We need a small O-ring face seal tube fitting for the gas panel and vacuum line builders we already supply. One end joins a male body on a valve or filter: 9/16-18 UNF thread over the first 8 mm from its face, then a 12.4 mm undercut up to its hexagon, which is at least 10 mm back, and an AS568-010 FKM O-ring (6.07 x 1.78 mm) in the end face. The other end takes plain 1/4 inch stainless tube to ASTM A269, 6.35 mm outside within 0.13, walls 0.89 to 1.65 mm. Their complaint is service. They want to lift the valve out sideways without springing the pipework, and to find a leak at the face joint while it's done up.

It has to work at 600 bar and down to high vacuum, from -15 to 180 °C, and hold four times working pressure before anything bursts or lets go on the heaviest tube. Helium leakage should stay under 1e-8 standard cm3/s. Keep a clear bore of at least 4 mm, under 50 mm from the joint face to the end where the tube goes in, and inside a 23 mm circle so lines can sit close. Gases and chemicals vary, so whatever they touch must resist corrosion like 316, with no plating or grease there. These aren't ultra-pure lines. Fitters have a tube cutter and inch spanners, no hot work on site, and they'll remake both ends.

We expect about 5,000 a year. It's towards the premium end: people pay for joints that don't leak, but not for show. We're a precision metalworking firm with milling, welding, grinding, sawing, turning and presswork. Outside firms do forging, casting, metal injection moulding, plating and ordinary heat treatment, though none can case-harden 300-series stainless.

**Design reasoning**

**What the pressure does to each end**

I work the loads at 702 bar, 17% above the brief, so that the fitting has something in hand. At the face joint the pressure acts out to the O-ring's outside diameter, 6.07 + 2 x 1.78 = 9.63 mm. That is 72.8 mm2 x 70.2 MPa = 5.1 kN trying to part the joint. On the tube it acts over 6.35 mm: 31.7 mm2 x 70.2 MPa = 2.2 kN trying to push the tube out.

The service need is as strict as the pressure. For a valve to come out sideways, nothing may reach across the joint plane once the joint is undone. The sealing face must be flat, and whatever clamps it must retreat behind it.

**A nut that gets out of the way**

A flat-faced gland with a flange is pulled against the male body by a nut that turns and slides on a slim neck. The nut swivels, so the gland does not scrub the O-ring during tightening. When tight, the nut's mouth is 9.3 mm ahead of the gland face, which leaves 0.7 mm to the hexagon behind a 10 mm nose. The neck is 16.8 mm long between flange and body hexagon. The nut's shoulder takes 3.5 mm of that, so the nut slides 13.3 mm and its mouth ends 4.0 mm behind the gland face.

The simplest build would be one piece, with the nut passed over the tube end. Its rear hole would then have to clear the 11.11 mm thread there, say 11.7 mm. The flange must pass the nut's 12.9 mm thread crests, so it can be only 12.6 mm, or 12.2 mm inside its edge break. The ring left between 11.7 and 12.2 mm is 9.4 mm2, and 5.1 kN on it gives 543 MPa, above the bar's 515 MPa yield. The body hexagon, 14.7 mm over its corners, would not pass either.

So gland and body are separate pieces, butt welded with the nut already between them. The rear hole shrinks to 8.6 mm. The bearing ring runs from 9.6 to 12.2 mm, which is 44.5 mm2 and 115 MPa.

**The neck is the tight spot**

The bore is 4.6 mm, close to the 4.57 mm inside of 0.89 mm wall tube. The weld anneals the neck, so I may not count on hardened bar there. By the B31.3 pipe formula with 138 MPa allowable, an 8.0 mm neck with 1.7 mm wall carries 2 x 138 x 1.7 / (8.0 - 2 x 0.365 x 1.7) = 69.4 MPa, or 694 bar. A 7.0 mm neck gives about 548 bar and fails the brief. A 9.0 mm neck, with the same clearances, would cut the nut's bearing ring to about 29 mm2. I keep 8.0 mm, which already carries the 600 bar.

**Gripping a plain tube with a spanner**

Site welding is ruled out, and flaring needs a tool the fitters lack. That leaves ferrules. A single ferrule must both seal and bite. To bite 316 tube it needs a hard nose, and that nose would sit in the gas. With no case hardening for 316 available, it would be a less corrosion-resistant steel in the wrong place.

Two ferrules split the work. The front one, in 316, seals on the tube and on a cone in the body. The back one stays on the dry side and grips, so it can be 17-4PH with a nitrided nose.

The body cone is 20 degrees to the axis and the front ferrule's taper is 15, so the thin nose touches first and closes on the tube. The front ferrule's 45 degree rear mouth then drives the back ferrule's sharp nose inward. Both bores are 6.5 mm, which still admits tube at its 6.48 mm upper limit.

The tube nut is tightened 1 1/4 turns past finger tight, 1.59 mm on a 7/16-20 UNF thread. At finger tight 4.35 mm of full thread is engaged, or 3.4 threads. The nut's thread runs 2.4 mm beyond the body's end, enough for the first make-up and half a turn of remakes.

Under gas pressure, the socket wall is thinnest where the thread begins, 9.4 mm outside and 6.5 mm inside. Its equivalent stress at 702 bar is 1.73 x 70.2 x 9.4² / (9.4² - 6.5²) = 233 MPa, against 515 MPa yield. This section is 14.5 mm from the weld. The cone's mouth is thinner still, but lies outside the seal; I estimate that it spreads by 0.04 mm at make-up, which is still to be tested.

**Letting a leak show itself**

A relief groove of 14.5 mm diameter follows the face seal nut's thread and surrounds the joint plane. Two 2.0 mm ports on opposite flats open into it at 9.2 mm from the mouth, beside the gland face at 9.3 mm. Escaping helium reaches a probe without passing the thread. Through the ports the nut still has about 93 mm2 of section, so 5.1 kN gives 55 MPa.

**Materials and making at 5,000 a year**

Strain-hardened bar gives the 515 MPa yield, and the sealing faces, threads and cones need turning whatever the blank. Castings, mouldings or forgings would add tooling and still go on the lathe, so everything is turned from bar.

- Body and gland are 316L, dual certified to 316 strength, so that the weld is not sensitised. The body's bar is bought to at least 655 MPa tensile strength, for the socket wall. They are drilled undersize, then honed to 4.6 mm through the weld root.
- Both nuts are 316, silvered inside against galling. The silver lies outside the gas space. The hexagons are 11/16 inch for the face seal nut, 1/2 for the body and 9/16 for the tube nut. Hexagon bar is sawn into slugs first, because our lathe feeds only round bar.
- The front ferrule's taper, bore and rear mouth are cut in one chucking, which keeps them concentric. The back ferrule is turned from both ends and never tumbled, so its biting edge stays sharp.

All pieces except the nitrided back ferrule are passivated. We buy bar, plating and nitriding, but no finished components. The O-ring and tube belong to the line.

**Putting it together**

The gland's shank goes through the face seal nut from the threaded side. With the nut held forward, 7.0 mm of neck is free on the gland side of the weld and 5.7 mm on the body side for the orbital head. The joint is welded under argon, ground flush so that the nut slides over it with 0.3 mm a side, honed, cleaned, passivated and helium tested. The front ferrule goes in nose first, then the back ferrule, and the tube nut is run on finger tight.

**Check against the brief**

- 600 bar: met by calculation for the fitting; the neck carries 694 bar by the pipe formula, and the hardened socket wall sees 199 MPa at 600 bar, against 515 MPa yield. By the same formula 0.89 mm wall tube carries only about 435 bar, so thin tube limits its own line. The neck is about 1% short of my own 702 bar figure, so I rate the fitting at 600 bar.
- Four times working pressure: missed on the tube's grip by the low estimate, and not yet shown for bursting of the socket. At 515 MPa tensile strength, the annealed neck should burst near 515 x ln(8.0/4.6) = 285 MPa, 4.7 times 600 bar. By the same rule the socket wall needs 240 / ln(9.4/6.5) = 650 MPa tensile strength, which the hardened bar's 515 MPa yield does not promise. The body's bar is therefore bought to at least 655 MPa tensile strength, which gives 655 x ln(9.4/6.5) = 242 MPa and may cost more. That is less than 1% above the 240 MPa needed. A band turned to 9.35 mm already gives only 238 MPa, and heat lowers it further, so the body needs stronger bar, how strong is to be worked out, and the socket must still be burst tested. Tube pull-out is estimated at only 7 to 8.5 kN, against 4 x 60 MPa x 33.0 mm2 = 7.9 kN needed on tube at its 6.48 mm upper limit, so the low estimate falls 0.9 kN short. The back ferrule must bite deeper, until even the low estimate clears 7.9 kN; how much deeper is to be worked out and pull tested, and it may use up travel kept for remakes. Heavy-wall tube must be burst tested before release.
- -15 to 180 °C: met by calculation for the metal, whose B31.3 allowable stress at 204 °C is about 0.96 of the cold figure, so that the neck still carries 666 bar. The FKM ring covers the range.
- High vacuum and helium leakage: to be tested, but the helium limit is missed once the FKM ring is soaked. By handbook permeability, roughly 1e-7 standard cm3/s then seeps through the ring itself at 1 bar of helium, and more at higher pressure, against the 1e-8 allowed. Only a metal seal would cure that, so I must ask the buyer at what pressure and after how long the limit applies.
- Clear bore: met in the fitting, 4.6 mm; the heaviest tube is itself narrower than 4 mm.
- Length: met, 44.2 mm finger tight against 50 mm, and shorter once made up.
- 23 mm circle: met, 20.2 mm over the largest corners. A 13/16 inch nut would have missed.
- Sideways removal: met with the loose nut held back by hand, which puts it 4.0 mm behind the face.
- Leak check in place: met, by the two ports.
- Wetted surfaces: met, all 316 or 316L, unplated and without grease.
- Inch spanners and no hot work on site: met.
- Remaking: thread room is provided; the number of remakes is to be tested. The ferrule stack is estimated to go solid just beyond 1 3/4 turns, so over-tightening has little reserve. That stays open: the ferrules must be redrawn with more travel when the bite is deepened.
- 5,000 a year: suits bar turning. Cost: not costed.

One caution for the label: metal gasket fittings with a beaded face share this thread, and this flat gland does not seal on them.

I have not yet put the deeper-biting back ferrule into the model that follows. It holds up release, as do the body's stronger bar and the socket's burst test, since a tube could fly out or a socket burst before four times working pressure is reached.

design.py (build123d, millimetres) builds the pieces and their assembly, and ends with product, the parts list, where each made piece names the folder of its shop programs. Its other words: bodies: what moves as one, the first standing still; joins: how the copies of a body hold; joints: a tree, each at 0 in the pose drawn; holds_by: the pair that keeps a setting, or hand, or load; stops: copies that meet at the end of a range; order: each copy with the way it comes from, and how far; show: about six seconds of the product at work; stands: false if it is held, hung or bolted down; comes_out: pulls right out; part_of: the larger machine; yearly: how many are made in a year; spec: the ratings, loads, sizes and flows of such a product.

FILE: design.py
"""O-ring face seal gland to twin-ferrule tube adapter, 1/4 inch, stainless steel."""
from math import cos, radians, tan

from build123d import *


# A passivated instrument fitting: with its O-ring it is not for the electropolished, highest purity lines.
MATERIAL = "stainless steel 316"  # strain-hardened bar, yield 515 MPa or more
# The body's bar also has a tensile strength of 655 MPa or more, for its socket wall
WELDED_MATERIAL = "stainless steel 316L"  # the same bar, dual certified: the strength of 316, and no sensitised weld
GRIP_MATERIAL = "stainless steel 17-4PH"
RATED_BAR = 600  # up to 204 C, where the neck still carries 666
LOAD_BAR = 702  # for working the loads
TUBE_D = 6.35  # 1/4 inch tube, ASTM A269, within 0.13
TUBE_ENTRY = 15.2  # from the back of the tube nut to the stop
LENGTH = 44.2  # from the seal face to the back of the tube nut, finger tight
BORE = 4.6
NECK_D = 8.0  # its annealed weld yields through at 2.2 times the rated pressure, and bursts at 4.7 times
EDGE = 0.2  # edge break
NUT_BEVEL = 30  # of the hexagon's corners, from the end face

# Face seal nut, from its mouth
SEAL_AF, SEAL_L, SEAL_HEX_L = 17.46, 16.8, 14.0
SEAL_COLLAR_D = 17.2
SEAL_THREAD, SEAL_PITCH, SEAL_MINOR = 14.29, 1.411, 12.9  # 9/16-18 UNF-2B
SEAL_MOUTH_D = 14.6
SEAL_THREAD_L = 8.0
RELIEF_D, RELIEF_W = 14.5, 2.8  # ends the thread and leads a leak to the ports
SEAL_DEPTH = 9.3  # of the gland face when tight, less than the male body's nose
SEAL_BACK_BORE = NECK_D + 0.6  # slides over the weld
SEAL_BACK_SINK = 0.5  # at both ends, clears the neck's fillets
PORT_D, PORT_SINK_D, PORT_AT = 2.0, 2.3, 9.2
PORT_SIDES = (1, -1)

# Gland, from its seal face
GLAND_L = 14.5
FLANGE_D = 12.6  # flat seat, without a bead, for the AS568-010 O-ring of a 1/4 inch face seal body
FLANGE_T, FLANGE_FILLET = 4.0, 0.8
SHOULDER_AT = SEAL_DEPTH + FLANGE_T  # in the face seal nut

# Body, from its weld end
STUB_L, NECK_FILLET = 6.3, 0.6
BODY_AF, BODY_HEX_L, BODY_FACE_D, BODY_BEVEL = 12.7, 6.0, 12.4, 15
NOSE_L = 10.1
TUBE_THREAD, TUBE_PITCH, TUBE_MINOR = 11.11, 1.27, 10.0  # 7/16-20 UNF
BAND_D, BAND_L, BAND_FILLET = 9.4, 2.2, 0.4  # plain band in which the thread runs out
SOCKET_D = TUBE_D + 0.15  # takes the 1/4 inch tube
CONE_D, CONE_ANGLE, CONE_MOUTH_R = 8.3, 20, 0.2  # seat of the front ferrule
HEX_END = STUB_L + BODY_HEX_L
BODY_L = HEX_END + NOSE_L
THREAD_CHAMFER = (TUBE_THREAD - BAND_D) / 2
THREAD_FROM = HEX_END + BAND_L + THREAD_CHAMFER
TUBE_STOP = LENGTH - TUBE_ENTRY - GLAND_L
CONE_FROM = BODY_L - (CONE_D - SOCKET_D) / 2 / tan(radians(CONE_ANGLE))

# Ferrules, from their noses. In 1 1/4 turns the front one goes about 0.6 into the cone and seals, and its rear is
# lifted until its taper beds there; the back one bites 0.07 into the tube, and its waist bows by the rest.
FERRULE_BORE, FERRULE_TIP_D = SOCKET_D, 6.9
FRONT_D, FRONT_L, FRONT_ANGLE, FRONT_NOSE_R = 9.2, 4.7, 15, 0.1
CAM_D, CAM_ANGLE = 7.8, 45  # the front ferrule's rear mouth, which closes the back ferrule on the tube
BACK_D, BACK_L, BACK_NOSE_ANGLE = 8.8, 3.0, 35  # the bore's front edge stays sharp
WAIST_D, WAIST_END, RIM_ANGLE = 7.6, 2.0, 30  # the rim stays clear of the front ferrule when swaged
LEAD_IN_D, LEAD_IN_ANGLE = 7.0, 30  # by which the tube lifts a slack back ferrule
DRIVE_D, DRIVE_ANGLE = 7.3, 15  # where the drive face begins, and its slope and that of the nut's wall
TAPER_L = (FRONT_D - FERRULE_TIP_D) / 2 / tan(radians(FRONT_ANGLE))
CAM_L = (CAM_D - FERRULE_BORE) / 2 / tan(radians(CAM_ANGLE))
BACK_NOSE_L = (WAIST_D - FERRULE_TIP_D) / 2 / tan(radians(BACK_NOSE_ANGLE))
RIM_FROM = WAIST_END + (BACK_D - WAIST_D) / 2 * tan(radians(RIM_ANGLE))
LEAD_IN_L = (LEAD_IN_D - FERRULE_BORE) / 2 / tan(radians(LEAD_IN_ANGLE))

# Tube nut, from its mouth
NUT_AF, NUT_L, NUT_HEX_L = 14.29, 12.7, 9.7
NUT_COLLAR_D, NUT_COLLAR_R = 14.0, 0.8
NUT_MOUTH_D = 11.5
NUT_THREAD_L, NUT_BORE_L = 7.8, 9.75  # room for 1 1/4 turns past finger tight and 1/2 for remakes
POCKET_D, NUT_BACK_BORE = BACK_D + 0.2, SOCKET_D + 0.1  # guide the back ferrule and the tube

# Places along the axis, from the seal face
AXIS_Z = SEAL_AF / 2
SEAL_NUT_X = -5.7
SEAL_NUT_TURN, BODY_TURN = 60, 37  # about the axis, against the tube nut
NOSE_X = GLAND_L + BODY_L
FRONT_X = NOSE_X - (CONE_D - FERRULE_TIP_D) / 2 / tan(radians(CONE_ANGLE))
BACK_X = FRONT_X + FRONT_L - (CAM_D - FERRULE_TIP_D) / 2 / tan(radians(CAM_ANGLE))
NUT_X = LENGTH - NUT_L
WALL_AT = BACK_X + BACK_L - NUT_X  # the drive wall's depth in the tube nut


def across_corners(af):
    return af / cos(radians(30))


def rise(d0, d1, angle):
    """The length of a cone between two diameters, at an angle from the end face."""
    return (d1 - d0) / 2 * tan(radians(angle))


def drive_drop(d):
    """How far the drive face has fallen toward the nose at a diameter."""
    return rise(DRIVE_D, d, DRIVE_ANGLE)


def profile(*outline):
    """The half section between the axis and an outline of (diameter, z)."""
    with BuildSketch(Plane.XZ) as half:
        with BuildLine():
            Polyline((0, outline[0][1]), *[(d / 2, z) for d, z in outline], (0, outline[-1][1]), close=True)
        make_face()
    return half.sketch


def hexagon(af, start, end, face_d, bevel):
    """A length of hexagon bar whose corners are turned off at both ends."""
    corners = across_corners(af)
    drop = rise(face_d, corners, bevel)
    with BuildPart() as bar:
        with BuildSketch(Plane.XY.offset(start)):
            RegularPolygon(corners / 2, 6)
        extrude(amount=end - start)
        revolve(profile((face_d, start), (2 * corners - face_d, start + 2 * drop),
                        (2 * corners - face_d, end - 2 * drop), (face_d, end)), Axis.Z, mode=Mode.INTERSECT)
    return bar.part


def rim(piece, d, z):
    """The circular edge of a diameter at a height."""
    circles = piece.edges().filter_by(GeomType.CIRCLE)
    return [e for e in circles if abs(e.radius - d / 2) + abs(e.arc_center.Z - z) < 0.001]


def make_face_seal_nut():
    with BuildPart() as nut:
        add(hexagon(SEAL_AF, 0, SEAL_HEX_L, SEAL_COLLAR_D, NUT_BEVEL))
        with BuildSketch(Plane.XY.offset(SEAL_HEX_L)):
            Circle(SEAL_COLLAR_D / 2)
        extrude(amount=SEAL_L - SEAL_HEX_L)
        chamfer(rim(nut, SEAL_COLLAR_D, SEAL_L), EDGE)
        relief_end = SEAL_THREAD_L + RELIEF_W
        revolve(profile((SEAL_THREAD, 0), (SEAL_THREAD, SEAL_THREAD_L),
                        (RELIEF_D, SEAL_THREAD_L), (RELIEF_D, relief_end),
                        (SEAL_MINOR, relief_end), (SEAL_MINOR, SHOULDER_AT),
                        (SEAL_BACK_BORE, SHOULDER_AT), (SEAL_BACK_BORE, SEAL_L)), Axis.Z, mode=Mode.SUBTRACT)
        chamfer(rim(nut, SEAL_THREAD, 0), (SEAL_MOUTH_D - SEAL_THREAD) / 2)
        chamfer(rim(nut, SEAL_BACK_BORE, SHOULDER_AT) + rim(nut, SEAL_BACK_BORE, SEAL_L), SEAL_BACK_SINK)
        with Locations(*[Plane((0, side * SEAL_AF / 2, PORT_AT), z_dir=(0, side, 0)) for side in PORT_SIDES]):
            CounterSinkHole(PORT_D / 2, PORT_SINK_D / 2, depth=SEAL_AF / 4, counter_sink_angle=90)
    return nut.part


def make_gland():
    with BuildPart() as gland:
        revolve(profile((FLANGE_D, 0), (FLANGE_D, FLANGE_T), (NECK_D, FLANGE_T), (NECK_D, GLAND_L)), Axis.Z)
        Hole(BORE / 2)
        chamfer(rim(gland, FLANGE_D, 0) + rim(gland, FLANGE_D, FLANGE_T) + rim(gland, BORE, 0), EDGE)
        fillet(rim(gland, NECK_D, FLANGE_T), FLANGE_FILLET)
    return gland.part


def make_body():
    with BuildPart() as body:
        add(hexagon(BODY_AF, STUB_L, HEX_END, BODY_FACE_D, BODY_BEVEL))
        with BuildSketch():
            Circle(NECK_D / 2)
        extrude(amount=STUB_L)
        revolve(profile((BAND_D, HEX_END), (BAND_D, HEX_END + BAND_L),
                        (TUBE_THREAD, THREAD_FROM), (TUBE_THREAD, BODY_L)), Axis.Z)
        chamfer(rim(body, TUBE_THREAD, BODY_L), THREAD_CHAMFER)
        fillet(rim(body, NECK_D, STUB_L), NECK_FILLET)
        fillet(rim(body, BAND_D, HEX_END), BAND_FILLET)
        revolve(profile((BORE, 0), (BORE, TUBE_STOP), (SOCKET_D, TUBE_STOP),
                        (SOCKET_D, CONE_FROM), (CONE_D, BODY_L)), Axis.Z, mode=Mode.SUBTRACT)
        fillet(rim(body, CONE_D, BODY_L), CONE_MOUTH_R)
        chamfer(rim(body, BORE, TUBE_STOP), EDGE)  # no burr under the tube's end
    return body.part


def make_front_ferrule():
    with BuildPart() as ferrule:
        revolve(profile((FERRULE_TIP_D, 0), (FRONT_D, TAPER_L), (FRONT_D, FRONT_L)), Axis.Z)
        fillet(rim(ferrule, FERRULE_TIP_D, 0), FRONT_NOSE_R)
        Hole(FERRULE_BORE / 2)
        revolve(profile((FERRULE_BORE, FRONT_L - CAM_L), (CAM_D, FRONT_L)), Axis.Z, mode=Mode.SUBTRACT)
    return ferrule.part


def make_back_ferrule():
    with BuildPart() as ferrule:
        revolve(profile((FERRULE_TIP_D, 0), (WAIST_D, BACK_NOSE_L), (WAIST_D, WAIST_END), (BACK_D, RIM_FROM),
                        (BACK_D, BACK_L - drive_drop(BACK_D)), (DRIVE_D, BACK_L)), Axis.Z)
        Hole(FERRULE_BORE / 2)
        revolve(profile((FERRULE_BORE, BACK_L - LEAD_IN_L), (LEAD_IN_D, BACK_L)), Axis.Z, mode=Mode.SUBTRACT)
    return ferrule.part


def make_tube_nut():
    with BuildPart() as nut:
        add(hexagon(NUT_AF, 0, NUT_HEX_L, NUT_COLLAR_D, NUT_BEVEL))
        with BuildSketch(Plane.XY.offset(NUT_HEX_L)):
            Circle(NUT_COLLAR_D / 2)
        extrude(amount=NUT_L - NUT_HEX_L)
        fillet(rim(nut, NUT_COLLAR_D, NUT_L), NUT_COLLAR_R)
        revolve(profile((TUBE_THREAD, 0), (TUBE_THREAD, NUT_THREAD_L),
                        (TUBE_MINOR, NUT_THREAD_L), (TUBE_MINOR, NUT_BORE_L),
                        (POCKET_D, NUT_BORE_L), (POCKET_D, WALL_AT - drive_drop(POCKET_D)),
                        (NUT_BACK_BORE, WALL_AT - drive_drop(NUT_BACK_BORE)), (NUT_BACK_BORE, NUT_L)),
                Axis.Z, mode=Mode.SUBTRACT)
        chamfer(rim(nut, TUBE_THREAD, 0), (NUT_MOUTH_D - TUBE_THREAD) / 2)
        chamfer(rim(nut, NUT_BACK_BORE, NUT_L), EDGE)  # lead-in for the tube
    return nut.part


def on_axis(x, turn=0):
    return Location(Plane((x, 0, AXIS_Z), x_dir=(0, 1, 0), z_dir=(1, 0, 0))) * Rot(0, 0, -turn)


if __name__ == "__main__":
    assembly = Compound(children=[
        on_axis(GLAND_L, BODY_TURN) * make_body(),  # Body-1
        on_axis(0) * make_gland(),  # Gland-1
        on_axis(SEAL_NUT_X, SEAL_NUT_TURN) * make_face_seal_nut(),  # Face seal nut-1
        on_axis(FRONT_X) * make_front_ferrule(),  # Front ferrule-1
        on_axis(BACK_X) * make_back_ferrule(),  # Back ferrule-1
        on_axis(NUT_X) * make_tube_nut(),  # Tube nut-1
    ])

FORWARD = FLANGE_T - SHOULDER_AT - SEAL_NUT_X  # the face seal nut's slide to the flange
BACKWARD = GLAND_L + STUB_L - SEAL_L - SEAL_NUT_X  # and to the body's hexagon
UNSCREWED = 360 * (NOSE_X - NUT_X) / TUBE_PITCH  # where the tube nut is clear of the body

product = {
    "name": "O-ring face seal gland to tube fitting adapter, 1/4 inch",
    "yearly": 5000,
    "part_of": "gas line",
    "stands": False,  # the line carries it
    "pieces": {
        "Body": {"folder": "body", "material": WELDED_MATERIAL, "finish": "stainless steel",
                 "threads": [{"male": True, "d": TUBE_THREAD, "pitch": TUBE_PITCH,
                              "from": [0, 0, THREAD_FROM], "to": [0, 0, BODY_L]}]},
        "Gland": {"folder": "gland", "material": WELDED_MATERIAL, "finish": "stainless steel"},
        "Face seal nut": {"folder": "face_seal_nut", "material": MATERIAL,
                          "finish": "stainless steel", "inside": "silver",
                          "threads": [{"male": False, "d": SEAL_THREAD, "pitch": SEAL_PITCH,
                                       "from": [0, 0, 0], "to": [0, 0, SEAL_THREAD_L]}]},
        "Front ferrule": {"folder": "front_ferrule", "material": MATERIAL, "finish": "stainless steel"},
        "Back ferrule": {"folder": "back_ferrule", "material": GRIP_MATERIAL, "finish": "stainless steel"},
        "Tube nut": {"folder": "tube_nut", "material": MATERIAL,
                     "finish": "stainless steel", "inside": "silver",
                     "threads": [{"male": False, "d": TUBE_THREAD, "pitch": TUBE_PITCH,
                                  "from": [0, 0, 0], "to": [0, 0, NUT_THREAD_L]}]},
    },
    # The ferrules are only shut in by the tube nut, and come out loose once it is off
    "bodies": {"fitting": ["Body-1", "Gland-1", "Front ferrule-1", "Back ferrule-1"],
               "seal nut": ["Face seal nut-1"], "tube nut": ["Tube nut-1"]},
    # Orbital TIG butt weld, centred by the head's collets and argon purged; dressed, honed, then helium tested
    "joins": [["Gland-1", "Body-1", "weld"]],
    "joints": [
        # Loose on the neck as sold; in use it is screwed tight on the line's male body, which has the O-ring
        {"name": "couple", "type": "turn-slide", "on": "fitting", "moves": "seal nut",
         "at": [0, 0, AXIS_Z], "axis": [1, 0, 0], "range": [FORWARD, BACKWARD], "holds_by": "hand"},
        # Range and stop end at finger tight; on a tube a spanner goes on to -450 and swages the ferrules
        {"name": "loosen", "type": "screw", "on": "fitting", "moves": "tube nut", "pitch": TUBE_PITCH,
         "at": [NUT_X, 0, AXIS_Z], "axis": [1, 0, 0], "range": [0, UNSCREWED], "comes_out": True,
         "holds_by": ["Tube nut-1", "Back ferrule-1"]},  # pressed together by the self-locking thread
    ],
    "stops": [{"joint": "couple.slide", "at": FORWARD, "between": ["Face seal nut-1", "Gland-1"]},
              {"joint": "couple.slide", "at": BACKWARD, "between": ["Face seal nut-1", "Body-1"]},
              {"joint": "loosen", "at": 0, "between": ["Tube nut-1", "Back ferrule-1"]}],
    "order": [{"put": ["Body-1"]},
              {"group": "gland in nut", "steps": [{"put": ["Face seal nut-1"]},
                                                  {"put": ["Gland-1"], "from": [-1, 0, 0], "travel": 25}]},
              {"put": ["@gland in nut"], "from": [-1, 0, 0], "travel": 10},
              {"put": ["Front ferrule-1"], "from": [1, 0, 0], "travel": 10},
              {"put": ["Back ferrule-1"], "from": [1, 0, 0], "travel": 20},
              {"put": ["Tube nut-1"], "from": [1, 0, 0], "travel": 40}],  # screwed on finger tight
    "show": [{"move": {"couple.slide": BACKWARD}, "seconds": 1},
             {"move": {"couple.slide": FORWARD + 5 * SEAL_PITCH}, "seconds": 0.7},
             {"move": {"couple.slide": FORWARD, "couple.turn": -5 * 360}, "seconds": 2.3},
             {"move": {"loosen": 3 * 360}, "seconds": 1.2},
             {"move": {"loosen": 0}, "seconds": 1.2}],
    "spec": {
        "size": [LENGTH - SEAL_NUT_X, across_corners(SEAL_AF), SEAL_AF],
        "bar": RATED_BAR, "range_c": [-23, 204],  # with an FKM O-ring
        "wetted": ["Gland-1", "Body-1", "Front ferrule-1"],
        "vacuum": ["Gland-1", "Body-1", "Front ferrule-1"], "mbar": 1e-7,
        # The flat gland does not mate with the beaded metal gasket face seal of the same thread
        "mates": [["Face seal nut-1", "9/16-18 UNF"],
                  ["Gland-1", "O-ring face seal 1/4 gland", [0, 0, AXIS_Z], [-1, 0, 0]],
                  ["Body-1", "twin-ferrule tube fitting 1/4", [NOSE_X, 0, AXIS_Z], [1, 0, 0]]],
        "flows": [{"of": "nitrogen", "bar": RATED_BAR, "bore": BORE,
                   "in": [0.5, 0, AXIS_Z], "out": [LENGTH - TUBE_ENTRY, 0, AXIS_Z]}],  # out: where the tube begins
        # 5100 N is LOAD_BAR within the O-ring; in use the seal face takes most of it, not the neck
        "loads": [{"in": "Body-1", "bar": LOAD_BAR}, {"in": "Gland-1", "bar": LOAD_BAR},
                  {"joint": "couple.slide", "newtons": 5100},
                  {"on": "Tube nut-1", "newtons": 2220, "way": [1, 0, 0]}],  # LOAD_BAR on the tube's end
    },
}
